**Product**
A stand-on, self-propelled laser concrete screed. One operator drives it into a fresh pour, and it strikes off, levels and closes the surface as it backs out.

**Who needs it and why**
- A rental firm serving small flooring contractors who now level by hand.
- Users change weekly. Machines get knocked, hosed down and put away dirty. Depot fitters must replace worn parts with ordinary tools.

**Work**
- Head of 2.5 m nominal width
- Slabs 80 to 300 mm thick, on level or cross-sloping ground
- Surface within 3 mm of the laser plane
- Head lifts over forms 500 mm high
- Travels at 40 m/min or more

**Loads**
- Operator of 100 kg
- 2,500 N of wet concrete against the head's leading edge
- 30 kg of concrete clinging to the head

**Limits**
- Dry mass 700 kg
- Passes a 3.5 m site gate and stands in a 3.7 m deep workshop bay
- Works at up to 35 °C, in wet concrete, grit and rain
- All powered motion stops when the operator lets go

**Must fit**
- The firm's laser receivers: two per machine, 12 V, clamped on 45 mm round masts
- The firm's spare wheels: five M12 bolts on a 114.3 mm circle, 60 mm pilot

**Volume and cost**
- 150 machines a year
- Works cost of no more than €20,000

**Maker**
- A steel fabrication shop
- No budget for moulds, dies or casting patterns
- Two fitters build each machine

**Design reasoning**

**What the pour asks of the machine**

The machine reverses while it levels, so the head hangs in front and no wheel crosses the finished surface. Concrete pushes on the head with 2,500 N near the floor. With operator, clinging concrete, oil and petrol the machine weighs about 975 kg, or 9.6 kN. The two ends of the head must follow the laser separately, because the ground under the wheels is never flat.

**Steering without scraping the base**

Skid steering would need no hinge, but its tyres scrape sideways over mesh and membrane. I joint the frame in the middle instead. Both axles lie 645 mm from the hinge, so the rear wheels follow the front ones. At 30° the axle centres turn on 645 / tan 15° = 2.4 m.

The front axle also rocks 8° each way, which lets one wheel stand 186 mm above the other (2 × 670 × sin 8°). Its cylinder floats through throttles while its valve is centred.

One 50 mm cylinder steers, with 2,200 N m. If one front wheel, 670 mm from the middle, met 2.8 kN of drag alone, the hinge would need 1.9 kN m. Both hinges use the same 40 mm pin, sleeve and flanged bushes.

**Four wheels, one pump**

Axles and differentials would need gearboxes and shafts across the hinge. Hoses cross it easily, so each wheel gets a bought 315 cm³ hydraulic motor with its own bearings and spring brake. At 450 N m on a 340 mm radius each wheel pushes 1.3 kN, and all four 5.3 kN. After the plough's 2.5 kN, 2.8 kN is left for rolling, or 29 % of the weight. A flow divider keeps one slipping wheel from taking all the oil.

The 17 kW petrol engine gives 45 N m at 3,600 rpm, and the 18 cm³ pump is limited to 38 N m. It delivers about 61 l/min, and less once that limit acts, above about 130 bar. Screeding takes 24 for the auger, 12 for the vibrator, 9 for the posts and 13 for wheels at half speed: 58 in all.

**Two posts that lift, guide and measure**

A single lift cannot follow a cross slope, so two posts stand 1,700 mm apart. A catalogue cylinder with a 25 mm rod would need a separate guide. At full reach the rod takes 1,250 N on a lever of 635 mm, or 794 N m, and a 25 mm rod would see 518 MPa.

I make each post a through-rod cylinder with a 45 mm hollow rod, which sees about 125 MPa. The rod is both ram and guide, which saves a second tube and its bearings and so serves the cost aim. It also carries the receiver's mast, so the laser reads the head itself and no position sensor is needed. The 63 mm bore gives 24 kN at 160 bar, far more than the head weighs. Double check valves lock each post.

The stroke is 300 mm and takes the sole from 60 to 360 mm above the ground. Lifting over 500 mm forms with the posts alone would need at least 420 mm, with longer barrels, rods and masts. A 500 mm arm adds 287 mm instead. The load in front, 345 kg, asks 345 × 9.81 × 0.5 = 1.7 kN m of it; its cylinder gives 3.2.

A tie cylinder under the arm holds the head upright. At the posts' lowest point the plough's force has a 695 mm lever about the head's pivot: 1,740 N m, or 9.3 kN in the tie on its 186 mm lever. The tie gives 10.5 kN. A tilt sensor trims it.

**Plough, auger, plate**

The plough runs 13 mm above grade and takes the bulk. It is 4 mm wear steel on six bolts in slots, so a fitter can reset or replace it. The 150 mm auger trims the rest. Its motor's 300 N m makes 4 kN at the flight's edge. If a stone jams it, the motor stalls at 350 N m, its peak at the pump's 160 bar.

Then a closed steel box, 160 by 90 mm, vibrates at 50 Hz. The unbalance of 0.02 kg m gives 0.02 × 314² = 2.0 kN. Its first bending frequency is estimated at 82 Hz, still to be measured. Rubber buffers keep the shaking from the head, and catch bolts hold the plate if a buffer tears. A thin stainless blade trails behind it.

**Frames and skins from plate**

Castings and mouldings need patterns and moulds that 150 machines a year and €20,000 don't carry. Frames are laser-cut plate, S235 for broad webs, S355 where hinges and cylinders pull, and S700MC for the tie's levers and the lift cylinder's strut, welded edge to face. Pin holes for arm and cylinders are reamed in line after welding, and sleeves and arm bosses are bored. Post barrels, hubs, pins and bosses are turned. Masts and the valve blocks are aluminium.

The body is 1.2 mm folded DC01 held by M5 screws, so a dented side comes off alone. Tyres are foam-filled and cannot go flat.

The standing plate is 3 mm S355. Its folded rear lip, 35 mm deep, can take the whole operator: 1,000 N × 560 / 4 = 140 N m, or 229 MPa in the lip alone, against 355 at yield.

**Oil, wires and letting go**

Five lines reach the head: two for the auger, three for the vibrator. Hoses cross the steering hinge close above its pin, in free loops. The eight valves for cylinders, auger and vibrator have standard ISO 4401-03 faces, so another maker's valve fits. One bank sits in the rear body, the other on the crossbeam, each with its own sealed driver board; a data bus links the boards.

Each thumb joystick has a sprung lever. When both are released the boards cut the valve coils: steering, arm, tie and posts hold, the front axle floats and the wheel brakes set. The stop button cuts the supply relay and the engine.

The cooler sheds 12 kW at 45 K and draws only outside air through its louvre.

**Building and servicing it**

The frames are welded and painted, get their wheel motors and are joined at the king pin. Valves and power unit follow, then arm, crossbeam and posts. The head is built on a table and hung on two pins. Panels and wheels go on last. A hatch opens over the engine and a door behind the battery.

**Check against the brief**

- **2.5 m head:** met as a nominal width. The trailing blade, which leaves the surface, spans 2 × 1.24 = 2.48 m, the plough 2.9 m and the flights 2.40 m. Passes must overlap.
- **Slabs of 80 to 300 mm:** met for the head's height, 60 to 360 mm. Above about 250 mm both axles drag through the concrete, so their drag is to be worked out and driving in thick slabs is to be tested.
- **Within 3 mm of the laser:** to be tested on level ground, missed on steep cross slopes. At 3.5° the leaning masts alone set the head 1,650 × (1 − cos 3.5°) = 3.1 mm high; the cross-tilt sensor to correct this isn't in the model yet.
- **500 mm forms:** met, 647 mm with arm and posts raised.
- **40 m/min:** met by calculation, 45 m/min at 21 rpm.
- **Operator, 100 kg:** met by calculation for the standing plate.
- **2,500 N and 30 kg on the head:** met by calculation for wheel torque, rods and tie, with the push spread evenly; the tyres' grip and a push on one end alone are to be tested. One post taking it all would see 250 MPa, only 1.4 against yield, so the rods need a thicker wall or stronger steel.
- **700 kg dry:** missed. The pieces add up to about 805 kg; the rear frame with its engine (250 kg) and the head (176 kg) are the places to save. I see no cheap way to take out 105 kg, so I ask the firm: is a little over 805 kg acceptable?
- **3.5 m gate, 3.7 m bay:** met, 3.0 m wide and 3.35 m long; hose loops add a few centimetres. It is too wide for an ordinary road load, so the head travels separately: two pins and five hoses.
- **35 °C, wet concrete, grit and rain:** to be tested, once the oil's heat balance is worked out.
- **Ordinary tools:** met for plough and blade, held by bolts and screws. Post seals need a pin spanner and bushes a press; the firm has yet to say whether its depots have them.
- **Stops on letting go:** provided for; stopping distance to be tested.
- **Receivers and spare wheels:** met, 45 mm masts and the given bolt circle.
- **150 a year:** not shown. It needs no dedicated moulds or dies, but the two fitters' hours must be worked out.
- **€20,000:** not costed; to be priced before release. Flat plate, bought drives and double-duty posts serve it.

Two places would have little reserve in S355. The strut behind the lift cylinder is estimated at 280 MPa when steering against locked brakes, and the tie's levers at 285 MPa at full tie force. Both help to hold up a raised head, yet 355 / 285 would leave only 1.25 against yield, where 1.5 is usual. Thicker plate wouldn't surely ease the strut, which bends as far as the frame lets it. I cut both from S700MC, still 8 mm thick: 700 / 285 gives 2.46, and 1.96 if welding softens the steel by a fifth. The steel that they are welded to gains nothing from this, nor do the seams against fatigue. Their life must be calculated, and both need strain gauges beside their seams on the first machine. The pump has only 3 l/min to spare while screeding, and none when the auger needs its full 300 N m. Steering can ask 6 more, so the auger's spool must shrink, or pump and engine grow.

design.py (build123d, millimetres) builds the pieces and their assembly, and ends with product, the parts list, where each made piece names the folder of its shop programs. Its other words: bodies: what moves as one, the first standing still; joins: how the copies of a body hold; joints: a tree, each at 0 in the pose drawn; stops: copies that meet at the end of a range; loops: pins that close a linkage; rolls: how it runs on the floor; cables: drawn only; order: each copy with the way it comes from, and how far; show: about six seconds of the product at work; along: threaded on before the wire is fixed; carries: the load of its use; yearly: how many are made in a year; spec: the ratings, loads, sizes and flows of such a product; drives: what moves each axis; tools: tool points with their payload. Part 1 of 5:

FILE: design.py
"""Stand-on laser concrete screed: articulated carrier on four driven wheels, with a 2.5 m head of plough, auger and vibrating plate."""

import math

from build123d import *


# X points to the head and Y to the operator's left. The origin is on the floor under the king pin.
SIDES = (-1, 1)  # right, left
TIN = 1.2  # body panels
WALL = 2  # tank, light tubes, trailing blade
WEB = 4  # frame webs, gussets
PLATE = 8  # cheeks, bulkheads, tongues, lugs
CLEAR = {3: 3.4, 4: 4.5, 5: 5.5, 6: 6.6, 8: 9, 10: 11, 12: 13.5, 14: 15.5, 16: 17.5}
PITCH = {3: 0.5, 4: 0.7, 5: 0.8, 6: 1, 8: 1.25, 10: 1.5, 12: 1.75, 14: 2, 16: 2, 20: 2.5, 24: 3}
OIL_BAR = 160

# Wheels
TYRE_D, TYRE_W, TYRE_LUGS, TREAD = 680, 100, 44, 13
AXLE_X, AXLE_Z = 645, TYRE_D / 2
RIM_D, RIM_SEAT, RIM_WELL, RIM_W, RIM_T = 490, 461, 447, 76, 2.5  # 3.00 x 18 inch: flange, bead seat, well, between the flanges
DISC_T, DISC_WINDOWS, WHEEL_TURN = 8, 6, 44
WHEEL_PCD, WHEEL_BOLTS, WHEEL_PILOT = 114.3, 5, 60  # five M12, as on road wheels
SHAFT_D, KEYWAY, KEY_SINK = 32, 19.3, 5  # the auger motor's shaft, DIN 6885 keyways
CONE_D, CONE_TAPER, CONE_THREAD = 35, 0.1, (20, 1.5, 29)  # the wheel motors' 1:10 shaft end; its thread's diameter, pitch and length
PARALLEL_KEY_B, PARALLEL_KEY_H, PARALLEL_KEY_L, PARALLEL_KEY_CHAMFER = 10, 8, 50, 0.5
HUB_D, HUB_NECK, HUB_FACE, HUB_L = 140, 46, 58, 64
HUB_SEAT = 62  # from the motor's flange seat to its cone
CAP_D, CAP_T = 56, 8
AXLE_W, AXLE_HALF, AXLE_T = 150, 540, 3  # folded box
AXLE_TOP, AXLE_HOSE_Y, AXLE_HOLE = AXLE_Z + AXLE_W / 2, 180, 70.4
MOTOR_PLATE, MOTOR_PLATE_T, MOTOR_PILOT, MOTOR_BOLTS, MOTOR_FLANGE_T = 170, 12, 110, 110, 16
MOTOR_Y = AXLE_HALF + MOTOR_PLATE_T

# Pins: diameter, grip, head across flats and its height, thread diameter and length
FORK, ARM_FORK, LUG_GAP, FOOT_GAP = 165, 45, 26, 120  # between the plates that hold each kind of pin
KING_PIN = (40, FORK + 2 * PLATE, 55, 8, 24, 38)  # steering and axle rock
ARM_PIN = (25, ARM_FORK + 2 * PLATE, 36, 6, 20, 27)
EYE_PIN = (20, LUG_GAP + 2 * PLATE, 30, 6, 16, 22)
FOOT_PIN = (20, FOOT_GAP + 2 * PLATE + 1, 30, 6, 16, 22)
PIN_PLAY, EYE_PLAY, RAM_EYE = 0.05, 0.2, EYE_PIN[0] + 0.05
PIN_STOP, STOP_GAP = (24, 9, 6), 0.3  # welded beside a flat of each pin's head
SLEEVE = (60, 44, 160)  # outside, bore, length
SLEEVE_HOLE = SLEEVE[0] + 0.4
BOSS, BOSS_SHOULDER = (50, 28, 41), 55
LUG_REACH, LUG_R, LUG_BASE = 40, 24, 56

# Rear frame
HINGE_Z = 392.5
BODY_Y = 440
FRAME_Y, FRAME_LOW, DECK_Z, TAIL_X, TAIL_TOP = BODY_Y - TIN - WEB, 300, 485, -1138, 600
NOSE_PLATE_X, NOSE_PLATE_T, NOSE_PLATE_TOP, KEEL_Y, DECK_T = -140, 8, 490, 86, 3
PLATFORM_X, PLATFORM_Y, PLATFORM_Z, PLATFORM_T = -1430, 280, 340, 3

# Front frame
CHEEK_Y, TOP_ROD, TOP_ROD_D, TOP_ROD_THREAD = 340, (730, 928), 28, 18
WALL_X = (AXLE_X - FORK / 2 - PLATE, AXLE_X + FORK / 2)  # rear faces of the two bulkheads
FRONT_X = WALL_X[1] + PLATE
SPINE_Y, SPINE_H, SPINE_X, SPINE_T, TONGUE_T = 60, 120, 160, 5, 6
CROSSMEMBER_X = 378  # with the rear bulkhead it takes the head's overhang from the cheeks into the spine
BRACE, BRACE_HALF, STRUT_Z = (60, 40), 330, (432, 490)  # back the tie and lift cylinders
DIAGONAL_Y, DIAGONAL_END = (5, 85), (22, 40)  # its foot on the rear bulkhead; its seams along the cheek and the front bulkhead
RAIL_X, RAIL_Z, TANK_BOLT_Y = (370, 640), 550, 300
TANK_X, TANK_Y, TANK_TOP, TANK_FLOOR_T = (260, 660), 280, 725, 2  # 35 litres, for 30 of oil
TANK_Z = RAIL_Z + PLATE + TANK_FLOOR_T
TANK_PORT_Y, TANK_PORT_Z, FILLER = (-90, 0, 90), 605, (625, 220)  # suction, the pump's case drain, return
TANK_BOSS = (56, 50, 12, 42)  # outside, pilot, height, M42 x 2
TANK_SUMP, LEAK_PORT, BAFFLE = (300, 225), (150, 706), (-45, 310, 120)  # drain plug; the vibrator's case drain; the baffle's place, length and height
COVER_AT, COVER_D, COVER_HOLE, COVER_T, GASKET_T, GASKET_GAP = (500, -45), 170, 130, 3, 2, 1.7  # for cleaning the tank

# Cylinders with 25 mm rods, made to length so that their ends are the joints' stops: closed length, stroke, bore
STEER_RAM, LIFT_RAM, ROCK_RAM, TIE_RAM = (529, 211, 50), (416, 155, 40), (300, 50, 40), (397, 40, 40)
STEER_Z, STEER_BASE_Y, STEER_EYE_Y = 380, -300, -190
ROCK_X, ROCK_Z, ROCK_EYE_Y, LEVER_R = 625, 510, -25, 44
LIFT_Y, LIFT_Z, TIE_Y, TIE_Z, TIE_EYE = -70, 455, 70, 620, (1190, 575)  # the tie works 186 from the head's pivot
LOCK_VALVE = (-215, 610)

# Arm and crossbeam
ARM_X, ARM_Z, ARM_L, ARM_H, ARM_T, ARM_Y = 760, 755, 500, 100, 6, 326
ARM_TUBE_W, ARM_TUBE_END, CROSS_W, CROSS_X, TUBE_T = 50, 45, 80, (90, 380), 3
EAR_Y, EAR_R = CHEEK_Y - ARM_FORK - PLATE, 35
BOSS_Y = (EAR_Y + PLATE + CHEEK_Y - BOSS[2]) / 2
POST_X, POST_Y = 1375, 850
BEAM_W, BEAM_H, BEAM_Z, BEAM_HALF = 80, 100, 750, 780
BEAM_TOP = BEAM_Z + BEAM_H / 2
RAIL_TOP = BEAM_TOP + PLATE
COLLAR_T, COLLAR_W, COLLAR_JAW, COLLAR_BOLT, COLLAR_SLIT = 20, 140, 30, 52, 3

# Posts: through-rod cylinders
BARREL_D, BORE, ROD_D, ROD_BORE = 76, 63, 45, 33
ROD_FIT, COLLAR_BORE = ROD_D + 0.1, BARREL_D + 0.2
ROD_NECK, NECK_L, NECK_RAMP = 44, 54, 4  # both ends: the seals pass the cross holes clear, and climb a ramp
BARREL_Z, ROD_Z = (705, 1330), (368, 1640)
RISE, TIE_AT = (-110, 190), 1295
GLAND_L, GLAND_RIM, GLAND_NOSE, GLAND_NOSE_D = 145, 10, 35, 56
GLAND_RING, SEAL_AT, WIPER_AT = 60, 10, -8.5  # from the barrel's end
GLAND_THREAD, GLAND_PITCH, GLAND_THREAD_L, SPANNER_HOLE = 68, 2, 20, (5, 6, 32)  # the pin spanner's holes: diameter, depth, radius
PORT_AT, PISTON_L, PISTON_D = 130, 35, BORE - 1
PORT_RELIEF = (65, 10, 15)  # lets the piston's seal pass the ports: diameter, half width, half width with its ramps
PISTON_SEAL, WEAR_BAND = (52, 4.2), (60, 6.3, 3)  # groove diameter and width; the bands' distance from the faces
PISTON_Z = BARREL_Z[0] + GLAND_L - RISE[0]
RING_CORD, RING_GROOVE_D, RING_GROOVE_W = 3.5, 57.4, 4.8
PORT_BOSS, PORT_BORE = (24, 16, 22), 8  # outside, pilot, height
MAST_D, MAST_T, MAST_TOP, SPIGOT, RECEIVER_Z = 45, 3, 2250, (80, 10, 50), 1900
CLAMP_Z, KNOB_STUD = 140, 30  # of the receivers
FOOT_Z, FOOT_LOW, FOOT_BLOCK, FOOT_BOLT_Z, FOOT_SCREW_X = 392, 366, (FOOT_GAP - 2, 64, 54), 406, 42

# Head
GRADE = 170
HEAD_X, HEAD_Y, HEAD_TOP, HEAD_T = (1234, 1510), 1310, 360, 3
HEAD_LIP, END_BOLT_Z = HEAD_TOP - 38, HEAD_TOP - 21
AUGER_D, AUGER_TUBE, AUGER_PITCH, AUGER_TURNS, AUGER_HALF, FLIGHT_T = 150, 76, 150, 16, 1235, 5
AUGER_Z = GRADE + AUGER_D / 2
BEARING_Y, BEARING_H, STUDS = 1275, 47.6, 127  # UEP207
STUB_D, STUB_PLUG, STUB_NECK, STUB_L, SHEAR_AT, SHEAR_HOLE = 35, 40, 57, 103, 85, 10.2
COUPLING_D, COUPLING_L, COUPLING_Y, DRIVE_Y, DRIVE_T, FLANGE_T = 55, 100, 1293, 1402, 8, 12
THRUST_X, THRUST_TAB = 90, (-20, 0)  # the plates that take the auger's thrust, and the hanger's tabs in them
SAE_PILOT, SAE_BOLTS = 82.55, 106.4  # SAE A flange
PLOUGH_T, PLOUGH_Y, PLOUGH_Z, PLOUGH_WING = 4, 1400, (GRADE + 13, 400), 50
PLOUGH_BOLTS, PLOUGH_BOLT_Z = (-1150, -700, -230, 230, 700, 1150), 300
WING_Y, WING_TIP = 1165, (1705, 1335)
RIB_Y, RIB_T, STRAP_Y = (790, 920), 6, 1045
REAR_TUBE, FRONT_TUBE = (70, 60), (80, 40)
HANGER_Y, HANGER_W, HANGER_T, LINK_W = 600, 60, 6, 50
HANGER_SLEEVE = (28, 17, HANGER_W - 2 * WEB - 0.2)  # outside, bore, length
HANGER_BOLTS = ((1605, 376), (1605, 262), (1845, 366))
PLATE_X, PLATE_Y, PLATE_TOP, PLATE_T, SADDLE_T = (1680, 1840), 1230, 260, 3, 8
PLATE_LIP, PLATE_NOSE = 22, (30, 30)  # the leading edge is turned up, and rides over the concrete
MOUNT_X, MOUNT_H, CATCH_X, CATCH_GAP = (1710, 1890), 30, 1770, 6
ENGINE_MOUNT, PLATE_MOUNT = (50, 10, 28, 9), (40, 8, 23, 8)  # diameter, thread, stud, tapped depth
SADDLE_Z = PLATE_TOP + SADDLE_T
BLADE_SCREWS, BLADE_SCREW_Z = [-1155 + 330 * k for k in range(8)], 232
VIBRATOR_X, VIBRATOR_H, VIBRATOR_BOLTS, VIBRATOR_FOOT, VIBRATOR_PAD_T = 1765, 108, (130, 110), 20, 12

# Bodywork
BODY_REAR, SHOULDER_X, NOSE_X, NOSE_Y = -1140, -90, 50, 130
SEAM_Z, SEAM_X, NOSE_LOW, MOUTH_Y, MOUTH_Z = 965, -205, 505, 240, 720
LID_Z, LID_TIP_Z, RIDGE_Z, CONSOLE_X = 1012, 985, 1085, -812
RIDGE_X, RIDGE_Y, RIDGE_TOP_Y, RIDGE_WALL = (-290, -205), (-BODY_Y + 4, -240), (-388, -275), 30  # its sloping end at top and foot; the right one's foot and top
DESK_Z, EAR_TOP, EAR_X, EAR_W = (1125, 1158), 1236, (-1075, -1035), 80
LOUVRE_X, LOUVRE_Z, LOUVRE_DEPTH = (-845, -365), (645, 915), 45
EXHAUST_AT, EXHAUST_HOLE = (-556, 860), 44
HATCH_X, HATCH_Y, LEDGE_X, DOOR_GAP = (-733, -272), 220, -735, 2  # the lid is open back to the console, whose ledge lies under the throttle
DOOR_Y, DOOR_Z = (62, 402), (627, 933)  # at the battery
HINGE, HINGE_AT, LATCH_IN, DOOR_STOP = (60, 40, 5.2), 110, 30, (30, 280, 12)  # length, width, knuckle; a stop's width, length and lap
TAB_SCREW_Z = 900
SILL_SCREWS = ((-1100, 585), (-680, 585), (-540, 430), (-290, 430))
SEAM_SCREWS = ((-230, 548), (-230, 855))
TAIL_SCREWS = ((-1122, 635), (-1122, 935))
CONSOLE_SCREWS = ((-1070, TAB_SCREW_Z), (-910, TAB_SCREW_Z))
LID_SCREW_X, LID_SCREW_Y = -160, (385, 75)
STOP_BUTTON, HANDLE, HANDLE_D, HANDLE_END = (-975, 1074), (-1105, 1205), 22, 150
PLUG_Y, PLUG_Z, THROTTLE = 202, 1102, (40, 1075)
STICK_LEADS, KEY_AT, DISPLAY_AT = ((110, -132), (110, 132)), (240, -280), (220, 0)  # on the desk
HOOD_X, HOOD_Z, HOOD_LOW, HOOD_BEVEL, HOOD_CORNER = (180, 700), (735, 818), 565, (45, 35), (345, 230)
HOOD_SCREWS, HOOD_LIP, HOOD_HOLE = ((480, 585), (660, 585)), 45, (14, (90, 793))
CLINCH_HOLE, PANEL_HOLE, LEAD_HOLE = 6.4, 22.3, 10  # for M5 self-clinching nuts, 22 mm panel units and small grommets

# Units on the deck
ENGINE_X, CRANK_H, ENGINE_FEET = -550, 135, [(x, y) for x in (-290, 20) for y in (-170, 170)]
ENGINE_Z = DECK_Z + MOUNT_H
BELL_L, BELL_BOLTS, TAIL_PIPE_D = 130, 116, 32
COOLER_AT, COOLER_BOLTS = (-660, 390), [(x, y) for x in (-208, 208) for y in (-20, 20)]
FAN_H, FAN_D, FAN_END, FAN_SEAL = 270, 270, 38, 13  # the fan's axis and bore, the end of its ring, and the foam that seals it to the side panel
FUEL_AT, FUEL_BOLTS = (-880, -342), [(x, y) for x in (-225, 225) for y in (-60, 60)]
FUEL_NECK, FUEL_NECK_Z, FUEL_NECK_HOLE = 46, 850, 56  # it is filled, and breathes, outside the body
SHIELD_X, SHIELD_Y, SHIELD_TOP, SHIELD_T, SHIELD_FOOT = (-810, -632), (-428, -238), 815, 1.5, 30  # between the petrol and the engine's hot parts
SHIELD_BOLTS = [(SHIELD_X[1] + 17, -380), (-760, SHIELD_Y[1] + 17)]
BATTERY_AT, BATTERY = (-1014.5, 335), (238, 129, 225)
BATTERY_BOLTS, BATTERY_PAD, PAD_GAP = [(0, -85), (0, 85)], 10, 7
FILTER_AT, FILTER_BOLTS = (-590, 258), [(0, -62), (0, 62)]
TRAVEL_AT, TRAVEL_BOLTS = (-310, 320), [(-95, 0), (95, 0)]
MANIFOLD_AT = (-330, -250)
RELAY_AT = (-1090, 190)
BOX_AT, BOX_Y, TILT_Y = (-1048, 0), 330, -325

# Manifold with four ISO 4401-03 faces
MANIFOLD, STATIONS = (80, 240, 90), (-75, -25, 25, 75)
VALVE_SCREWS = ((-21.5, -15.5), (19, -16.25), (19, 16.25), (-21.5, 15.5))
VALVE_P, VALVE_A, VALVE_THREAD, OIL_D = 10.4, 8.75, 10, 7
GALLERY_D, GALLERY_DEPTH, GALLERY_LEAN, PORT_DEPTH = 12, {-1: 38, 1: 70}, 10, 22  # P lies on the -X side, T on the other
WORK_DEPTH = PORT_DEPTH + 3
MANIFOLD_BOLTS = ((-28, -110), (28, 110))
SANDWICH_H, SENSE_TEE = 40, (-46, 20)  # the pressure compensator under each valve, and its load-sense tee
PORT_D, MAIN_PORT_D, PORT_PITCH, PORT_L = 14, 18, 1.5, 14  # ISO 9974 M14 x 1.5 and M18 x 1.5, sealed on the face

# Valve driver board and its box
BOARD, BOARD_HOLES = (150, 104, 1.6), [(s * x, y) for s in SIDES for x, y in ((70, 47), (70, -33), (24, -35))]
BOX, BOX_POST, BOX_BOLTS, BOARD_BACK = (186, 160, 50), 10, [(-105, 0), (105, 0)], 21  # the board stands back from the glands, so that the cores fan out
BOX_SCREWS = [(x, y) for x in (-85, 85) for y in (-72, 72)]
BOX_GLANDS, BOX_GLAND_Z = (-62, -31, 0, 31, 62), 18


# ---------------------------------------------------------------- features

X, Y, Z = Vector(1, 0, 0), Vector(0, 1, 0), Vector(0, 0, 1)
CUT = Mode.SUBTRACT
LOW = (Align.CENTER, Align.CENTER, Align.MIN)


def at(origin, z=Z, x=None):
    """The place whose Z points along z."""
    z = Vector(z).normalized()
    return Plane(origin, x_dir=x or (Y if abs(z.X) > 0.9 else X - z * z.X), z_dir=z).location


def lobe(centre, r):
    """In an anticlockwise outline: an arc about this centre, tangent to its neighbours."""
    return (*centre, -r)


def outline(*corners):
    """A face through corners (x, y), rounded corners (x, y, radius) and lobes."""
    points, radii = [Vector(*c[:2]) for c in corners], [c[2] if len(c) > 2 else 0 for c in corners]
    sides, runs, edges = [], [], []
    for p, q, r, s in zip(points, points[1:] + points[:1], radii, radii[1:] + radii[:1]):
        r, s, way = max(-r, 0), max(-s, 0), (q - p).normalized()
        lean = (r - s) / (q - p).length
        out = way * lean + way.cross(Z) * math.sqrt(1 - lean * lean)
        sides.append((p + out * r, q + out * s))
    for k, (p, r) in enumerate(zip(points, radii)):
        (before, start), (end, after) = sides[k - 1], sides[k]
        if r < 0:
            runs.append([start, p - (end - start).normalized().cross(Z) * r, end])
        elif r > 0:
            a, b = (before - p).normalized(), (after - p).normalized()
            half = math.acos(a.dot(b)) / 2
            runs.append([p + a * (r / math.tan(half)), p + (a + b).normalized() * (r / math.sin(half) - r), p + b * (r / math.tan(half))])
        else:
            runs.append([p])
    for run, following in zip(runs, runs[1:] + runs[:1]):
        if len(run) == 3:
            edges.append(Edge.make_three_point_arc(*run))
        if (run[-1] - following[0]).length > 1e-6:
            edges.append(Edge.make_line(run[-1], following[0]))
    return Face(Wire(edges))


def window(x, y, r):
    return [(x[0], y[0], r), (x[1], y[0], r), (x[1], y[1], r), (x[0], y[1], r)]


def both_sides(*corners):
    """The corners of one half, and their mirror images."""
    return [*corners, *[(-c[0], *c[1:]) for c in reversed(corners)]]


def each(place):
    return place if isinstance(place, list) else [place]


def slab(corners, t, place=Location(), mode=Mode.ADD):
    """An outline extruded by t, at one place or a list of them."""
    solid = Solid.extrude(outline(*corners), Z * t)
    add([solid.moved(p) for p in each(place)], mode=mode)


def block(x, y, z, r=0, mode=Mode.ADD):
    slab(window(x, y, r) if r else [c[:2] for c in window(x, y, 0)], z[1] - z[0], Pos(0, 0, z[0]), mode)


def barrel(d, start, way, length, mode=Mode.ADD):
    add(Solid.make_cylinder(d / 2, length, Plane(at(start, way))), mode=mode)


def holes(d, points, place=Location(), depth=60):
    """Through holes along the Z of place."""
    add([Solid.make_cylinder(d / 2, 2 * depth).moved(place * Pos(*p, -depth)) for p in points], mode=CUT)


def turned(*corners, place=Location(), mode=Mode.ADD):
    """A body of revolution about Z, through corners (diameter, z)."""
    section = outline(*[(c[0] / 2, *c[1:]) for c in corners]).moved(Plane.XZ.location)
    solid = Solid.revolve(section, 360, Axis.Z)
    add([solid.moved(p) for p in each(place)], mode=mode)


def drilled(d, depth, place):
    """Blind holes with the drill's point, along the Z of each place."""
    turned((0, -1), (d, -1), (d, depth), (0, depth + 0.3 * d), place=place, mode=CUT)


def tap_drill(d, pitch=None):
    return round(d - (pitch or PITCH[d]) + 0.01, 1)


def tapped(d, depth, place, pitch=None):
    core, floor = tap_drill(d, pitch), depth + 3 * (pitch or PITCH[d])
    turned((0, 0), (d, 0), (d, depth), (core, depth), (core, floor), (0, floor + 0.3 * core), place=place, mode=CUT)


def hexagon(af, z, height, place=Location()):
    slab(circle_of(6, af / math.sqrt(3)), height, [p * Pos(0, 0, z) for p in each(place)])


def box_tube(w, h, wall, length):
    """Hollow section along Z, with a corner radius of twice the wall."""
    with BuildPart() as tube:
        with BuildSketch():
            RectangleRounded(w, h, 2 * wall)
            RectangleRounded(w - 2 * wall, h - 2 * wall, wall, mode=CUT)
        extrude(amount=length)
    return tube.part


def fold(t, *faces, r=None):
    """Folded sheet from the corners of its outer faces; the first runs anticlockwise seen from outside.
    Each face bends from the first one that shares an edge with it. Other shared edges stay open seams, with a relief where bends meet."""
    r = r or t
    faces = [[Vector(*p) for p in face] for face in faces]
    rims = lambda face: list(zip(face, face[1:] + face[:1]))
    shared = lambda f, g: [(i, j) for i, (a, b) in enumerate(rims(f)) for j, (c, d) in enumerate(rims(g)) if (a - d).length + (b - c).length < 0.01]
    parents = {}
    for k in range(1, len(faces)):
        parents[k] = next(j for j in range(k) if shared(faces[j], faces[k]) or shared(faces[j], faces[k][::-1]))
        if not shared(faces[parents[k]], faces[k]):
            faces[k].reverse()
    normals = [sum((a.cross(b) for a, b in rims(face)), Vector()).normalized() for face in faces]
    back, bends = [[0] * len(face) for face in faces], []
    for k in range(len(faces)):
        for j in range(k):
            for a, b in shared(faces[j], faces[k]):
                along = (rims(faces[j])[a][1] - faces[j][a]).normalized()
                angle = math.atan2(normals[j].cross(normals[k]).dot(along), normals[j].dot(normals[k]))
                if parents[k] == j:
                    back[j][a] = back[k][b] = (r + t * (angle > 0)) * math.tan(abs(angle) / 2)
                    bends.append((j, a, k, b, along, angle))
                else:
                    back[j][a] = back[k][b] = max(t * math.tan(abs(angle) / 2) + 0.2, 0.4 * t)
    trimmed = []
    for face, n, setback in zip(faces, normals, back):
        inward = [n.cross((b - a).normalized()) for a, b in rims(face)]
        trimmed.append([])
        for i, p in enumerate(face):
            u, v, c = inward[i - 1], inward[i], inward[i - 1].dot(inward[i])
            trimmed[-1].append(p + (u * (setback[i - 1] - c * setback[i]) + v * (setback[i] - c * setback[i - 1])) / (1 - c * c))
    hinges = [p for j, a, *_ in bends for p in rims(faces[j])[a]]
    relief = lambda p: t * (sum((p - q).length < 0.01 for q in hinges) > 1)
    spans, solids = {}, []
    for j, a, k, b, along, angle in bends:
        (p, q), (u, v), (first, last) = rims(trimmed[j])[a], rims(trimmed[k])[b], rims(faces[j])[a]
        ends = max(p.dot(along), v.dot(along)) + relief(first), min(q.dot(along), u.dot(along)) - relief(last)
        spans[j, a], spans[k, b] = ([o + along * (e - o.dot(along)) for e in order] for o, order in ((p, ends), (u, ends[::-1])))
        start, end = spans[j, a]
        edge = Face(Wire.make_polygon([start, end, end - normals[j] * t, start - normals[j] * t]))
        centre = start - normals[j] * (r + t if angle > 0 else -r)
        solids.append(Solid.revolve(edge, math.degrees(abs(angle)), Axis(centre, along * math.copysign(1, angle))))
    for k, face in enumerate(trimmed):
        corners = []
        for i, p in enumerate(face):
            sides = ((k, (i - 1) % len(face)), 1, face[i - 1]), ((k, i), 0, face[(i + 1) % len(face)])
            cut = 1.5 * relief(faces[k][i])
            corners += [spans[rim][end] if rim in spans else p + (q - p).normalized() * cut for rim, end, q in sides if cut or rim in spans] or [p]
        solids.append(Solid.extrude(Face(Wire.make_polygon(corners)), normals[k] * -t))
    add(solids[0].fuse(*solids[1:]).clean())


def strip(t, points, y, r=None):
    """Folded sheet of one section: points (x, z) of the outer face, clockwise round the metal, from y[0] to y[1]."""
    fold(t, *[[(a[0], y[0], a[1]), (b[0], y[0], b[1]), (b[0], y[1], b[1]), (a[0], y[1], a[1])] for a, b in zip(points, points[1:])], r=r)


def flat(t, corners, windows=(), bores=()):
    """A cut plate on the XY plane; bores are (diameter, points)."""
    with BuildPart() as plate:
        slab(corners, t)
        for opening in windows:
            slab(opening, t, mode=CUT)
        for d, points in bores:
            holes(d, points)
    return plate.part


def other_hand(part):
    with BuildPart() as mirrored:
        add(part.mirror(Plane.XZ))
    return mirrored.part


SIDE_VIEW, FRONT_VIEW = Plane.XZ.location, Plane.YZ.location


def lengthwise(y, t, x=0, z=0):
    """Stands a plate up along the machine, from y to y + t."""
    return Pos(x, y + t, z) * SIDE_VIEW


def pair(y, t, x=0, z=0):
    """Right and left plates whose inner faces are y from the middle."""
    return [lengthwise(-y - t, t, x, z), lengthwise(y, t, x, z)]


def crosswise(x, y=0, z=0):
    return Pos(x, y, z) * FRONT_VIEW


def shifted(centre, points):
    return [(centre[0] + x, centre[1] + y) for x, y in points]


def circle_of(count, r):
    return [(r * math.cos(2 * math.pi * k / count), r * math.sin(2 * math.pi * k / count)) for k in range(count)]


def grid(w, h):
    return [(a * w / 2, b * h / 2) for a in SIDES for b in SIDES]


# ---------------------------------------------------------------- wheels and axles

WHEEL_HOLES = circle_of(WHEEL_BOLTS, WHEEL_PCD / 2)


def make_wheel_disc():
    with BuildPart() as disc:
        Cylinder(RIM_WELL / 2 - RIM_T - 0.2, DISC_T, align=LOW)
        slab([lobe((120, 0), 22), lobe((178, -27), 28), (210, 0, 100), lobe((178, 27), 28)], DISC_T, [Rot(0, 0, 360 * k / DISC_WINDOWS) for k in range(DISC_WINDOWS)], CUT)
        holes(WHEEL_PILOT + 0.3, [(0, 0)])
        holes(CLEAR[12], WHEEL_HOLES)
    return disc.part


HUB_SKIN = [(WHEEL_PILOT - 2, 0), (WHEEL_PILOT, 1), (WHEEL_PILOT, HUB_NECK), (HUB_D - 2, HUB_NECK), (HUB_D, HUB_NECK + 1), (HUB_D, HUB_FACE - 1), (HUB_D - 2, HUB_FACE),
            (WHEEL_PILOT - 0.1, HUB_FACE), (WHEEL_PILOT - 0.1, HUB_L - 1), (WHEEL_PILOT - 2.1, HUB_L)]


def bore(d, low, high, lead=1):
    """The corners of a through bore with a lead-in at each end, from the top down."""
    return [(d + 2 * lead, high), (d, high - lead), (d, low + lead), (d + 2 * lead, low)]


HUB_BORE = [(CONE_D - CONE_TAPER * HUB_L, HUB_L), (CONE_D - CONE_TAPER, 1), (CONE_D + 2, 0)]


def make_hub():
    with BuildPart() as hub:
        turned(*HUB_SKIN, *HUB_BORE)
        block((0, KEYWAY), (-PARALLEL_KEY_B / 2, PARALLEL_KEY_B / 2), (0, HUB_L), mode=CUT)
        holes(12, WHEEL_HOLES, depth=HUB_L)
    return hub.part


CAP_SKIN = [(CAP_D - 1, 0), (CAP_D, 0.5), (CAP_D, CAP_T - 2), (CAP_D - 4, CAP_T)]


def make_end_cap():
    with BuildPart() as cap:
        turned(*CAP_SKIN, (CLEAR[10], CAP_T), (CLEAR[10], 0))
    return cap.part


def make_axle_channel():
    w = AXLE_W / 2
    with BuildPart() as channel:
        strip(AXLE_T, [(-w, AXLE_T - w), (-w, w), (w, w), (w, AXLE_T - w)], (-AXLE_HALF, AXLE_HALF))
        holes(AXLE_HOLE, [(s * AXLE_HOSE_Y, 0) for s in SIDES], FRONT_VIEW, AXLE_W)
        holes(SLEEVE_HOLE, [(0, 0)], FRONT_VIEW, AXLE_W)
        for s in SIDES:  # the rock levers pass through to the sleeve
            block(sorted(ROCK_X - AXLE_X + s * (LUG_GAP / 2 + x) for x in (0, PLATE + 0.4)), (-LEVER_R - 0.2, LEVER_R + 0.2), (0, w), mode=CUT)
    return channel.part


def make_axle_floor():
    return flat(AXLE_T, window((-AXLE_W / 2 - 6, AXLE_W / 2 + 6), (-AXLE_HALF, AXLE_HALF), 4), [window((-45, 45), (s * 310 - 90, s * 310 + 90), 30) for s in SIDES])  # hand holes for the hose nuts


def make_steering_pad():  # spreads the cylinder's push over the rear axle's web
    return flat(PLATE, window((-50, 50), (7 - AXLE_W / 2, AXLE_W / 2 - 7), 8))


def make_motor_plate():
    half = (-MOTOR_PLATE / 2, MOTOR_PLATE / 2)
    return flat(MOTOR_PLATE_T, window(half, half, 12), bores=[(MOTOR_PILOT + 0.3, [(0, 0)]), (12, grid(MOTOR_BOLTS, MOTOR_BOLTS))])


# ---------------------------------------------------------------- pins, sleeves and lugs

def pin_skin(size):
    """From the head at z = 0: shank with a lead-in, thread relief, thread."""
    d, grip, _, _, thread, length = size
    root, pitch = thread - 1.5 * PITCH[thread], PITCH[thread]
    return [(d - PIN_PLAY, 0), (d - PIN_PLAY, grip - 0.5), (d - PIN_PLAY - 1, grip),
            (root, grip), (root, grip + 2 * pitch), (thread, grip + 2 * pitch), (thread, grip + length - pitch), (thread - 2 * pitch, grip + length)]


def pin(size):  # the head's flats face Y
    skin = pin_skin(size)
    with BuildPart() as part:
        hexagon(size[2], -size[3], size[3])
        turned((0, 0), *skin, (0, skin[-1][1]))
    return part.part


def make_pin_stop():
    w, depth, t = PIN_STOP
    return flat(t, window((-w / 2, w / 2), (0, depth), 1))


def make_king_pin():
    return pin(KING_PIN)


def make_arm_pin():
    return pin(ARM_PIN)


def make_eye_pin():
    return pin(EYE_PIN)


def make_foot_pin():
    return pin(FOOT_PIN)


def chamfered(d, low, high, c=1):
    return [(d - 2 * c, low), (d, low + c), (d, high - c), (d - 2 * c, high)]


def make_king_sleeve():  # its seams lie over the bushes' seats, so it is bored to size once it is welded in
    with BuildPart() as sleeve:
        turned(*chamfered(SLEEVE[0], 0, SLEEVE[2]), *bore(SLEEVE[1], 0, SLEEVE[2]))
    return sleeve.part


BOSS_STEP = ARM_Y - BOSS_Y
BOSS_SKIN = [*chamfered(BOSS_SHOULDER, 0, BOSS_STEP)[:2], (BOSS_SHOULDER, BOSS_STEP), (BOSS[0], BOSS_STEP), *chamfered(BOSS[0], 0, BOSS[2])[2:]]


def make_arm_boss():  # its shoulder seats on the arm plate; it is bored in line with its partner once the arm is welded
    with BuildPart() as boss:
        turned(*BOSS_SKIN, *bore(BOSS[1], 0, BOSS[2]))
    return boss.part


EYE_HOLE = (EYE_PIN[0], [(0, 0)])


def make_lug():
    return flat(PLATE, [(-LUG_REACH, -LUG_BASE / 2), lobe((0, 0), LUG_R), (-LUG_REACH, LUG_BASE / 2)], bores=[EYE_HOLE])


def make_rock_lever():
    neck, sleeve_at = AXLE_TOP + 10 - ROCK_Z, (AXLE_Z - ROCK_Z, -ROCK_EYE_Y)
    return flat(PLATE, [(neck, sleeve_at[1] - LEVER_R), lobe((0, 0), LUG_R), (neck, sleeve_at[1] + LEVER_R), lobe(sleeve_at, LEVER_R)], bores=[EYE_HOLE, (SLEEVE_HOLE, [sleeve_at])])


# ---------------------------------------------------------------- rear frame

AXLE_NOTCH = [(-AXLE_X + s * (AXLE_W / 2 + 0.2), z) for s, z in ((-1, FRAME_LOW), (-1, AXLE_TOP), (1, AXLE_TOP), (1, FRAME_LOW))]
DECK_X = (TAIL_X + WEB, NOSE_PLATE_X - NOSE_PLATE_T)


def make_rear_side():
    return flat(WEB, [(TAIL_X, FRAME_LOW), *AXLE_NOTCH, (NOSE_PLATE_X, FRAME_LOW), (NOSE_PLATE_X, NOSE_PLATE_TOP), (-590, NOSE_PLATE_TOP, 20), (-620, TAIL_TOP, 20), (TAIL_X, TAIL_TOP)],
                [window((-1080, -780), (345, 440), 40)], [(5, SILL_SCREWS)])


def make_keel():
    top = DECK_Z - DECK_T
    return flat(WEB, [(DECK_X[0], FRAME_LOW + 60), (-800, FRAME_LOW, 50), *AXLE_NOTCH, (DECK_X[1], FRAME_LOW), (DECK_X[1], top), (DECK_X[0], top)],
                bores=[(100, [(x, 392) for x in (-810, -470, -310)]), (80, [(-960, 405)])])


DECK_M8 = [*shifted(COOLER_AT, COOLER_BOLTS), *shifted(FUEL_AT, FUEL_BOLTS), *shifted(FILTER_AT, FILTER_BOLTS), *shifted(TRAVEL_AT, TRAVEL_BOLTS), *shifted(BATTERY_AT, BATTERY_BOLTS),
           *shifted(BOX_AT, [(y, x) for x, y in BOX_BOLTS]), *SHIELD_BOLTS]
DECK_M6 = [*shifted(MANIFOLD_AT, [(-y, x) for x, y in MANIFOLD_BOLTS]), RELAY_AT]
WELD_NUT = {6: (11, 5, 8), 8: (14, 6.5, 10.5)}  # DIN 929: across flats, height, pilot


def make_deck():
    openings = [((-565, -455), (-335, -250)), ((-490, -390), (105, 215)), ((-520, -220), (-65, 65)), ((-940, -740), (-65, 65)),
                ((-1070, -690), (-405, -280)), ((-810, -600), (-195, -110)), ((-810, -635), (110, 325)), ((-1095, -935), (295, 375))]  # hoses and cooling air; spilt petrol falls clear
    return flat(DECK_T, [c[:2] for c in window(DECK_X, (-FRAME_Y, FRAME_Y), 0)], [window(x, y, 20) for x, y in openings],
                [(CLEAR[10], shifted((ENGINE_X, 0), ENGINE_FEET)), (WELD_NUT[8][2], DECK_M8), (WELD_NUT[6][2], DECK_M6)])


def make_nose_plate():
    return flat(NOSE_PLATE_T, both_sides((FRAME_Y, FRAME_LOW - 5), (FRAME_Y, NOSE_PLATE_TOP)), [window((s * 265 - 125, s * 265 + 125), (335, 445), 25) for s in SIDES])


def make_tail_plate():
    return flat(WEB, both_sides((FRAME_Y, FRAME_LOW), (FRAME_Y, TAIL_TOP)), [window((s * 185 - 70, s * 185 + 70), (370, 450), 25) for s in SIDES] + [window((y - 110, y + 110), (520, 570), 20) for y in (-270, 0, 270)])


def make_rear_tongue():
    return flat(PLATE, [(NOSE_PLATE_X, -120), lobe((0, 0), 50), (NOSE_PLATE_X, 120)], bores=[(KING_PIN[0] + EYE_PLAY, [(0, 0)])])


def make_platform():
    length = TAIL_X - PLATFORM_X
    with BuildPart() as platform:
        strip(PLATFORM_T, [(0, -35), (0, 0), (length, 0)], (-PLATFORM_Y, PLATFORM_Y))
        holes(22, [(58 + 58 * i, 62 * (j - 4) + 31 * (i % 2)) for i in range(4) for j in range(9 - i % 2)], depth=5)  # grip and drain holes
    return platform.part


def make_platform_cheek():  # its hole is the rear eye for slings, lashings and a tow rope
    return flat(WEB, [(PLATFORM_X, FRAME_LOW, 8), (TAIL_X, FRAME_LOW), (TAIL_X, 510), (PLATFORM_X, PLATFORM_Z + 15, 8)], bores=[(70, [(-1215, 410)])])


# ---------------------------------------------------------------- front frame

ARM_HOLE = ARM_PIN[0]
KING_HOLE = (KING_PIN[0] + EYE_PLAY, [(0, AXLE_Z)])
ROCK_HOLES = (40, [(CHEEK_Y - LUG_REACH, ROCK_Z), (ROCK_EYE_Y, ROCK_Z)])  # for the rock cylinder's pins and nuts


def make_cheek():
    return flat(PLATE, [(330, 500, 15), (420, 440, 30), (WALL_X[0] + PLATE, 440), (WALL_X[0] + PLATE, 475, 8), (WALL_X[1], 475, 8), (WALL_X[1], 375, 8), (800, 375, 15), (800, 805, 100),
                        lobe(TOP_ROD, 33), (TOP_ROD[0] - 33, 635, 8), (500, 635, 30), (330, 555, 15)],
                bores=[(ARM_HOLE, [(ARM_X, ARM_Z)]), (CLEAR[10], [TOP_ROD]), (CLEAR[5], HOOD_SCREWS)])


def make_rear_bulkhead():
    return flat(PLATE, both_sides((85, 290, 15), (135, 400, 60), (CHEEK_Y, 440), (CHEEK_Y, RAIL_Z)), [window((s * 180 - 88, s * 180 + 88), (458, 530), 15) for s in SIDES], [KING_HOLE, ROCK_HOLES])


def make_front_bulkhead():
    return flat(PLATE, both_sides((70, 290, 15), (CHEEK_Y, 420), (CHEEK_Y, 695)), [window((-290, -125), (455, 555), 25), window((130, 260), (450, 585), 25), window((15, 100), (440, 565), 25)],
                [KING_HOLE, ROCK_HOLES, (6, shifted(LOCK_VALVE, [(-22, 0), (22, 0)]))])


SPINE_Z, TONGUE_Y = (HINGE_Z - SPINE_H / 2, HINGE_Z + SPINE_H / 2), SPINE_Y + 20


def make_crossmember():  # it slides over the spine, whose webs are pushed out against it; the hoses pass through it
    web, edge, top = SPINE_Y + SPINE_T, TONGUE_Y + 0.3, SPINE_Z[1] + TONGUE_T
    return flat(WEB, both_sides((245, 530, 15), (245, 492, 15), (135, top, 30), (edge, top), (edge, SPINE_Z[1]), (web, SPINE_Z[1]), (web, SPINE_Z[0]),
                                (edge + 10, SPINE_Z[0], 10), (CHEEK_Y, 485), (CHEEK_Y, RAIL_Z)))


def make_frame_gusset():  # carries the lift cylinder's push from the spine out to a cheek
    return flat(WEB, [(CROSSMEMBER_X + WEB + 2, TONGUE_Y), (WALL_X[0], TONGUE_Y), (WALL_X[0], CHEEK_Y), (WALL_X[0] - 35, CHEEK_Y)])


def make_frame_diagonal():  # a pair keeps the front bulkhead from swaying when the wheels wrench the axle round
    rear, front = WALL_X[0] + PLATE, WALL_X[1]
    return flat(WEB, [(rear, DIAGONAL_Y[0]), (front, CHEEK_Y - DIAGONAL_END[1]), (front, CHEEK_Y), (front - DIAGONAL_END[0], CHEEK_Y), (rear, DIAGONAL_Y[1])])


def make_tie_brace():
    return box_tube(*BRACE, TUBE_T, 2 * BRACE_HALF)


def make_lift_strut():
    return flat(PLATE, [c[:2] for c in window((WALL_X[0] + PLATE, WALL_X[1]), STRUT_Z, 0)])


def make_front_tongue():
    edge, ear, x = TONGUE_Y, STEER_EYE_Y - 45, SPINE_X - PLATE - 5
    return flat(TONGUE_T, [lobe((0, 0), 55), (x, -edge, 10), (x, ear, 5), (x + 30, ear, 10), (330, -edge, 40), (WALL_X[0], -edge), (WALL_X[0], -45), (WALL_X[0] - 90, -45, 20),
                           (WALL_X[0] - 90, 45, 20), (WALL_X[0], 45), (WALL_X[0], edge), (x, edge, 40)], bores=[(SLEEVE_HOLE, [(0, 0)])])


def make_spine_web():
    return flat(SPINE_T, [(SPINE_X, 0), (WALL_X[0], 0), (WALL_X[0], SPINE_H), (SPINE_X, SPINE_H)])


def make_steering_bracket():
    return flat(PLATE, [(STEER_EYE_Y - 40, 0), (SPINE_Y + 14, 0), (SPINE_Y + 14, SPINE_H), (STEER_EYE_Y - 40, SPINE_H)])


def make_tank_rail():
    return flat(PLATE, [c[:2] for c in window((-18, 18), (-CHEEK_Y, CHEEK_Y), 0)], bores=[(8, [(0, s * TANK_BOLT_Y) for s in SIDES])])


def make_arm_ear():
    x = FRONT_X - ARM_X
    return flat(PLATE, [(x, -150), (x + 25, -150, 10), lobe((0, 0), EAR_R), (x, -56)], bores=[(ARM_HOLE, [(0, 0)])])


def make_top_rod():  # the front slings go round it, beside the cheeks
    with BuildPart() as rod:
        Cylinder(TOP_ROD_D / 2, 2 * CHEEK_Y)
        tapped(10, TOP_ROD_THREAD, [at((0, 0, s * CHEEK_Y), Z * -s) for s in SIDES])
    return rod.part


def make_tank_floor():
    return flat(TANK_FLOOR_T, [(TANK_X[0] - 6, -TANK_Y - 8, 5), (RAIL_X[0] - 20, -TANK_BOLT_Y - 15, 10), (TANK_X[1] + 6, -TANK_BOLT_Y - 15, 10),
                               (TANK_X[1] + 6, TANK_BOLT_Y + 15, 10), (RAIL_X[0] - 20, TANK_BOLT_Y + 15, 10), (TANK_X[0] - 6, TANK_Y + 8, 5)],
                bores=[(CLEAR[8], [(x, s * TANK_BOLT_Y) for x in RAIL_X for s in SIDES]), (PORT_BOSS[1] + 0.2, [TANK_SUMP])])


def make_tank_shell():  # its four corner seams are welded oil-tight, and are drawn open
    rim = [(TANK_X[0], -TANK_Y), (TANK_X[1], -TANK_Y), (TANK_X[1], TANK_Y), (TANK_X[0], TANK_Y)]
    with BuildPart() as shell:
        fold(WALL, [(*p, TANK_TOP) for p in rim], *[[(*a, TANK_TOP), (*b, TANK_TOP), (*b, TANK_Z), (*a, TANK_Z)] for a, b in zip(rim, rim[1:] + rim[:1])])
        holes(TANK_BOSS[1] + 0.4, [(y, TANK_PORT_Z) for y in TANK_PORT_Y], crosswise(TANK_X[0]), 5)
        holes(TANK_BOSS[1] + 0.4, [FILLER], Pos(0, 0, TANK_TOP), 5)
        holes(COVER_HOLE, [COVER_AT], Pos(0, 0, TANK_TOP), 5)
        holes(PORT_BOSS[1] + 0.2, [LEAK_PORT], crosswise(TANK_X[1]), 5)
    return shell.part


def make_tank_baffle():  # returning oil goes round its end before it reaches the strainer
    _, length, h = BAFFLE
    return flat(WALL, [(0, 10), (10, 0), (length, 0), (length, h, 20), (0, h)])


COVER_SCREWS = circle_of(6, (COVER_D + COVER_HOLE) / 4)


def cover_plate(t, *bores):
    with BuildPart() as plate:
        Cylinder(COVER_D / 2, t, align=LOW)
        for d, points in bores:
            holes(d, points)
    return plate.part


def make_cover_ring():
    return cover_plate(PLATE, (COVER_HOLE, [(0, 0)]), (6, COVER_SCREWS))


def make_tank_cover():
    return cover_plate(COVER_T, (CLEAR[6], COVER_SCREWS))


def make_cover_gasket():
    return cover_plate(GASKET_T, (COVER_HOLE, [(0, 0)]), (CLEAR[6], COVER_SCREWS))


TANK_BOSS_SKIN = [(TANK_BOSS[1], -WALL), (TANK_BOSS[1], 0), (TANK_BOSS[0], 0), (TANK_BOSS[0], TANK_BOSS[2] - 1), (TANK_BOSS[0] - 2, TANK_BOSS[2])]


def make_tank_boss():
    with BuildPart() as boss:
        turned(*TANK_BOSS_SKIN, (TANK_BOSS[3], TANK_BOSS[2]), (TANK_BOSS[3], -WALL))
    return boss.part


# ---------------------------------------------------------------- arm and crossbeam

def make_arm_plate():
    h = ARM_H / 2
    return flat(ARM_T, [(10, -380, 10), (72, -380, 20), (408, -h, 60), lobe((ARM_L, 0), h), lobe((0, 0), h), (10, -90, 20)],
                [[(62, -h, 6), (62, -252, 6), (268, -h, 6)]], [(BOSS[0] + 0.4, [(0, 0), (ARM_L, 0)])])


def make_arm_tube():
    return box_tube(ARM_TUBE_W, ARM_H, TUBE_T, ARM_L - 2 * ARM_TUBE_END)


CROSS_HALF = ARM_Y - ARM_TUBE_W


def make_arm_cross_tube():
    return box_tube(CROSS_W, CROSS_W, WEB, 2 * CROSS_HALF)


def make_lifting_eye():  # for craning the arm alone
    return flat(PLATE, [(-32, 0), (32, 0), (12, 70, 60), lobe((-48, 135), 30), (-32, 30, 30)], bores=[(30, [(-48, 135)])])


SENSOR_SCREWS = [(0, TILT_Y + s * 28) for s in SIDES]
BEAM_M8 = [(0, BOX_Y + x) for x, _ in BOX_BOLTS]


def make_crossbeam():
    with BuildPart() as beam:
        add(box_tube(BEAM_W, BEAM_H, TUBE_T, 2 * BEAM_HALF).moved(at((0, BEAM_HALF, 0), -Y)))
        holes(7, MANIFOLD_BOLTS, Pos(0, 0, BEAM_H / 2), 6)  # room for the screws' tips
        holes(10, BEAM_M8, Pos(0, 0, BEAM_H / 2), 6)
    return beam.part


def make_valve_rail():  # carries the threads for manifold, control box and tilt sensor
    return flat(PLATE, window((-BEAM_W / 2, BEAM_W / 2), (TILT_Y - 45, BOX_Y + 120), 10), [window((-26, 26), y, 12) for y in ((TILT_Y + 45, -130), (-90, 90), (130, BOX_Y - 120), (BOX_Y - 85, BOX_Y + 85))],
                [(6, [*MANIFOLD_BOLTS, *SENSOR_SCREWS]), (8, BEAM_M8)])


def make_beam_cap():
    return flat(PLATE, window((-COLLAR_W / 2 - 4, COLLAR_W / 2 + 4), (-BEAM_H / 2 - 6, BEAM_H / 2 + 6), 6), bores=[(12, [(0, 0)])])  # with a vent


COLLAR_BACK = BEAM_HALF + PLATE - POST_Y


def make_post_collar(allowance=0):
    with BuildPart() as collar:
        slab(both_sides((COLLAR_W / 2, COLLAR_BACK), (COLLAR_W / 2, 38, 10), (COLLAR_JAW, 38), (COLLAR_JAW, COLLAR_BOLT + 13, 3)), COLLAR_T)
        holes(COLLAR_BORE - allowance, [(0, 0)])
        block((-COLLAR_SLIT / 2, COLLAR_SLIT / 2), (0, 80), (0, COLLAR_T), mode=CUT)
        barrel(CLEAR[10], (0, COLLAR_BOLT, COLLAR_T / 2), X, COLLAR_JAW, CUT)
        barrel(10, (0, COLLAR_BOLT, COLLAR_T / 2), -X, COLLAR_JAW, CUT)
    return collar.part


BEAM_REACH = POST_X - BEAM_W / 2 - ARM_X - ARM_L


def make_beam_ear():
    return flat(PLATE, [(BEAM_REACH, BEAM_Z - ARM_Z - 42), (BEAM_REACH, BEAM_Z - ARM_Z + 42), lobe((0, 0), EAR_R)], bores=[(ARM_HOLE, [(0, 0)])])


def make_pitch_lever():  # cranked, to clear the raised head below and the lifted arm above; its legs span the beam's walls, to the valve rail and the front corner
    x, z, top = POST_X - BEAM_W / 2 - TIE_EYE[0], BEAM_Z - BEAM_H / 2 - TIE_EYE[1], BEAM_TOP + PLATE / 2 - TIE_EYE[1]
    return flat(PLATE, [(x + BEAM_W, z), (x, z, PLATE / 2), (x, top), (x - 12, top, 6), (x - 20, z + 70, 20), (-18, 53, 30), lobe((0, 0), LUG_R), (31, 38, 20), (x + BEAM_W, z - 20, 10)],
                bores=[EYE_HOLE])


# ---------------------------------------------------------------- posts

BARREL_L, ROD_L = BARREL_Z[1] - BARREL_Z[0], ROD_Z[1] - ROD_Z[0]
PORT_Z = (PORT_AT, BARREL_L - PORT_AT)
BARREL_THREAD_L, GLAND_CORE = GLAND_THREAD_L + 2 * GLAND_PITCH, GLAND_THREAD - GLAND_PITCH
BARREL_MOUTH = [(GLAND_THREAD, 0), (GLAND_THREAD, BARREL_THREAD_L), (GLAND_CORE, BARREL_THREAD_L), (GLAND_CORE, BARREL_THREAD_L + 6), (BORE, BARREL_THREAD_L + 12)]  # thread, run-out, the O-rings' lead-in
BARREL_RELIEF = [(BORE, PORT_AT - PORT_RELIEF[2]), (PORT_RELIEF[0], PORT_AT - PORT_RELIEF[1]), (PORT_RELIEF[0], PORT_AT + PORT_RELIEF[1]), (BORE, PORT_AT + PORT_RELIEF[2])]
MAST_SCREW_Z = ROD_L - SPIGOT[0] / 2


def make_post_barrel():  # honed cylinder tube; its ports face +Y
    with BuildPart() as tube:
        end = BARREL_MOUTH + BARREL_RELIEF
        turned(*end[::-1], (BARREL_D, 0), (BARREL_D, BARREL_L), *[(d, BARREL_L - z) for d, z in end])
        for z in PORT_Z:
            barrel(PORT_BOSS[1], (0, 0, z), Y, BARREL_D, CUT)
    return tube.part


PORT_BOSS_SKIN = [(PORT_BOSS[1] - 0.2, -5), (PORT_BOSS[1] - 0.2, 0), (PORT_BOSS[0], 0), (PORT_BOSS[0], PORT_BOSS[2] - 1), (PORT_BOSS[0] - 2, PORT_BOSS[2])]


def make_port_boss():
    top = PORT_BOSS_SKIN[-1][1]
    with BuildPart() as boss:
        turned(*PORT_BOSS_SKIN, (PORT_BORE, top), (PORT_BORE, -5))
        tapped(PORT_D, PORT_L, at((0, 0, top), -Z), PORT_PITCH)
    return boss.part


GLAND_D = BORE - 0.1

GLAND_SKIN = [(BARREL_D - 5, -GLAND_RIM), (BARREL_D - 1, 2 - GLAND_RIM), (BARREL_D - 1, 0), (GLAND_THREAD, 0), (GLAND_THREAD, GLAND_THREAD_L - 2.5), (GLAND_D, GLAND_THREAD_L),
              (GLAND_D, GLAND_L - GLAND_NOSE - 4), (GLAND_NOSE_D, GLAND_L - GLAND_NOSE + 2), (GLAND_NOSE_D, GLAND_L - 1), (GLAND_NOSE_D - 2, GLAND_L)]
GLAND_GROOVES = [(GLAND_THREAD - 1.5 * GLAND_PITCH, 0, 2 * GLAND_PITCH), (RING_GROOVE_D, GLAND_RING, RING_GROOVE_W)]  # thread relief, O-ring: diameter, from, width
GLAND_POCKETS = [(53, WIPER_AT, 5), (55, SEAL_AT, 8)]  # wiper, rod seal
GLAND_BORE = [*bore(ROD_FIT, -GLAND_RIM, GLAND_L, 0.5)[:2], (ROD_FIT, WIPER_AT + 1), (50, WIPER_AT + 1), (50, -GLAND_RIM)]  # open at the wiper, whose lip stands proud


def grooves(rows, other):
    for d, z, w in rows:
        turned((d, z), (other, z), (other, z + w), (d, z + w), mode=CUT)


SPANNER_HOLES = [Vector(s * SPANNER_HOLE[2], 0, -GLAND_RIM) for s in SIDES]


def make_gland():  # screwed down to its rim with thread lock
    with BuildPart() as gland:
        turned(*GLAND_SKIN, *GLAND_BORE)
        grooves(GLAND_GROOVES, BARREL_D)
        grooves(GLAND_POCKETS, 0)
        drilled(*SPANNER_HOLE[:2], [Pos(p) for p in SPANNER_HOLES])
    return gland.part


PISTON_SKIN, PISTON_BORE = chamfered(PISTON_D, 0, PISTON_L), bore(ROD_FIT, 0, PISTON_L, 3)  # bevelled, so that its welds lie below its stop faces
BAND_Z, PISTON_SEAL_Z = (WEAR_BAND[2], PISTON_L - WEAR_BAND[2] - WEAR_BAND[1]), (PISTON_L - PISTON_SEAL[1]) / 2
PISTON_GROOVES = [(PISTON_SEAL[0], PISTON_SEAL_Z, PISTON_SEAL[1]), *[(WEAR_BAND[0], z, WEAR_BAND[1]) for z in BAND_Z]]


def make_piston():
    with BuildPart() as piston:
        turned(*PISTON_SKIN, *PISTON_BORE)
        grooves(PISTON_GROOVES, BARREL_D)
    return piston.part


ROD_END = [(ROD_NECK - 2, 0), (ROD_NECK, 1), (ROD_NECK, NECK_L), (ROD_D, NECK_L + NECK_RAMP)]


def make_post_rod():
    with BuildPart() as rod:
        turned((ROD_BORE, 0), *ROD_END, *[(d, ROD_L - z) for d, z in ROD_END[::-1]], (ROD_BORE, ROD_L))
        holes(FOOT_PIN[0], [(0, FOOT_Z - ROD_Z[0])], FRONT_VIEW)
        barrel(6, (0, 0, MAST_SCREW_Z), X, ROD_D, CUT)
    return rod.part


def make_foot_block():
    w, d, h = FOOT_BLOCK
    with BuildPart() as foot:
        Box(w, d, h, align=LOW)
        holes(ROD_NECK + 0.1, [(0, 0)])
        holes(FOOT_PIN[0], [(0, FOOT_Z - FOOT_LOW)], FRONT_VIEW)
        barrel(10, (0, 0, FOOT_BOLT_Z - FOOT_LOW), -Y, d, CUT)
        barrel(8, (FOOT_SCREW_X, 0, FOOT_Z - FOOT_LOW), Z, h, CUT)
    return foot.part


def make_mast():
    with BuildPart() as mast:
        Cylinder(MAST_D / 2, MAST_TOP - ROD_Z[1] - SPIGOT[1], align=LOW)
        holes(MAST_D - 2 * MAST_T, [(0, 0)], depth=MAST_TOP)
    return mast.part


SPIGOT_D, SPIGOT_UP = ROD_BORE - 0.4, MAST_D - 2 * MAST_T - 0.3
SPIGOT_SKIN = [(SPIGOT_D - 2, -SPIGOT[0]), (SPIGOT_D, 1 - SPIGOT[0]), (SPIGOT_D, 0), (MAST_D, 0), (MAST_D, SPIGOT[1]), (SPIGOT_UP, SPIGOT[1]), (SPIGOT_UP, SPIGOT[2] - 1), (SPIGOT_UP - 2, SPIGOT[2])]


def make_mast_spigot():
    with BuildPart() as spigot:
        turned((0, -SPIGOT[0]), *SPIGOT_SKIN, (0, SPIGOT[2]))
    return spigot.part


# ---------------------------------------------------------------- head

STUD_AT = [(POST_X + a * STUDS / 2, b * BEARING_Y) for b in SIDES for a in SIDES]
HOUSING_BOLTS = [Pos(POST_X, s * STRAP_Y, HEAD_TOP) for s in SIDES] + [at((POST_X, s * HEAD_Y, END_BOLT_Z), Y * s) for s in SIDES]  # through each strap; in each end, for a side shield
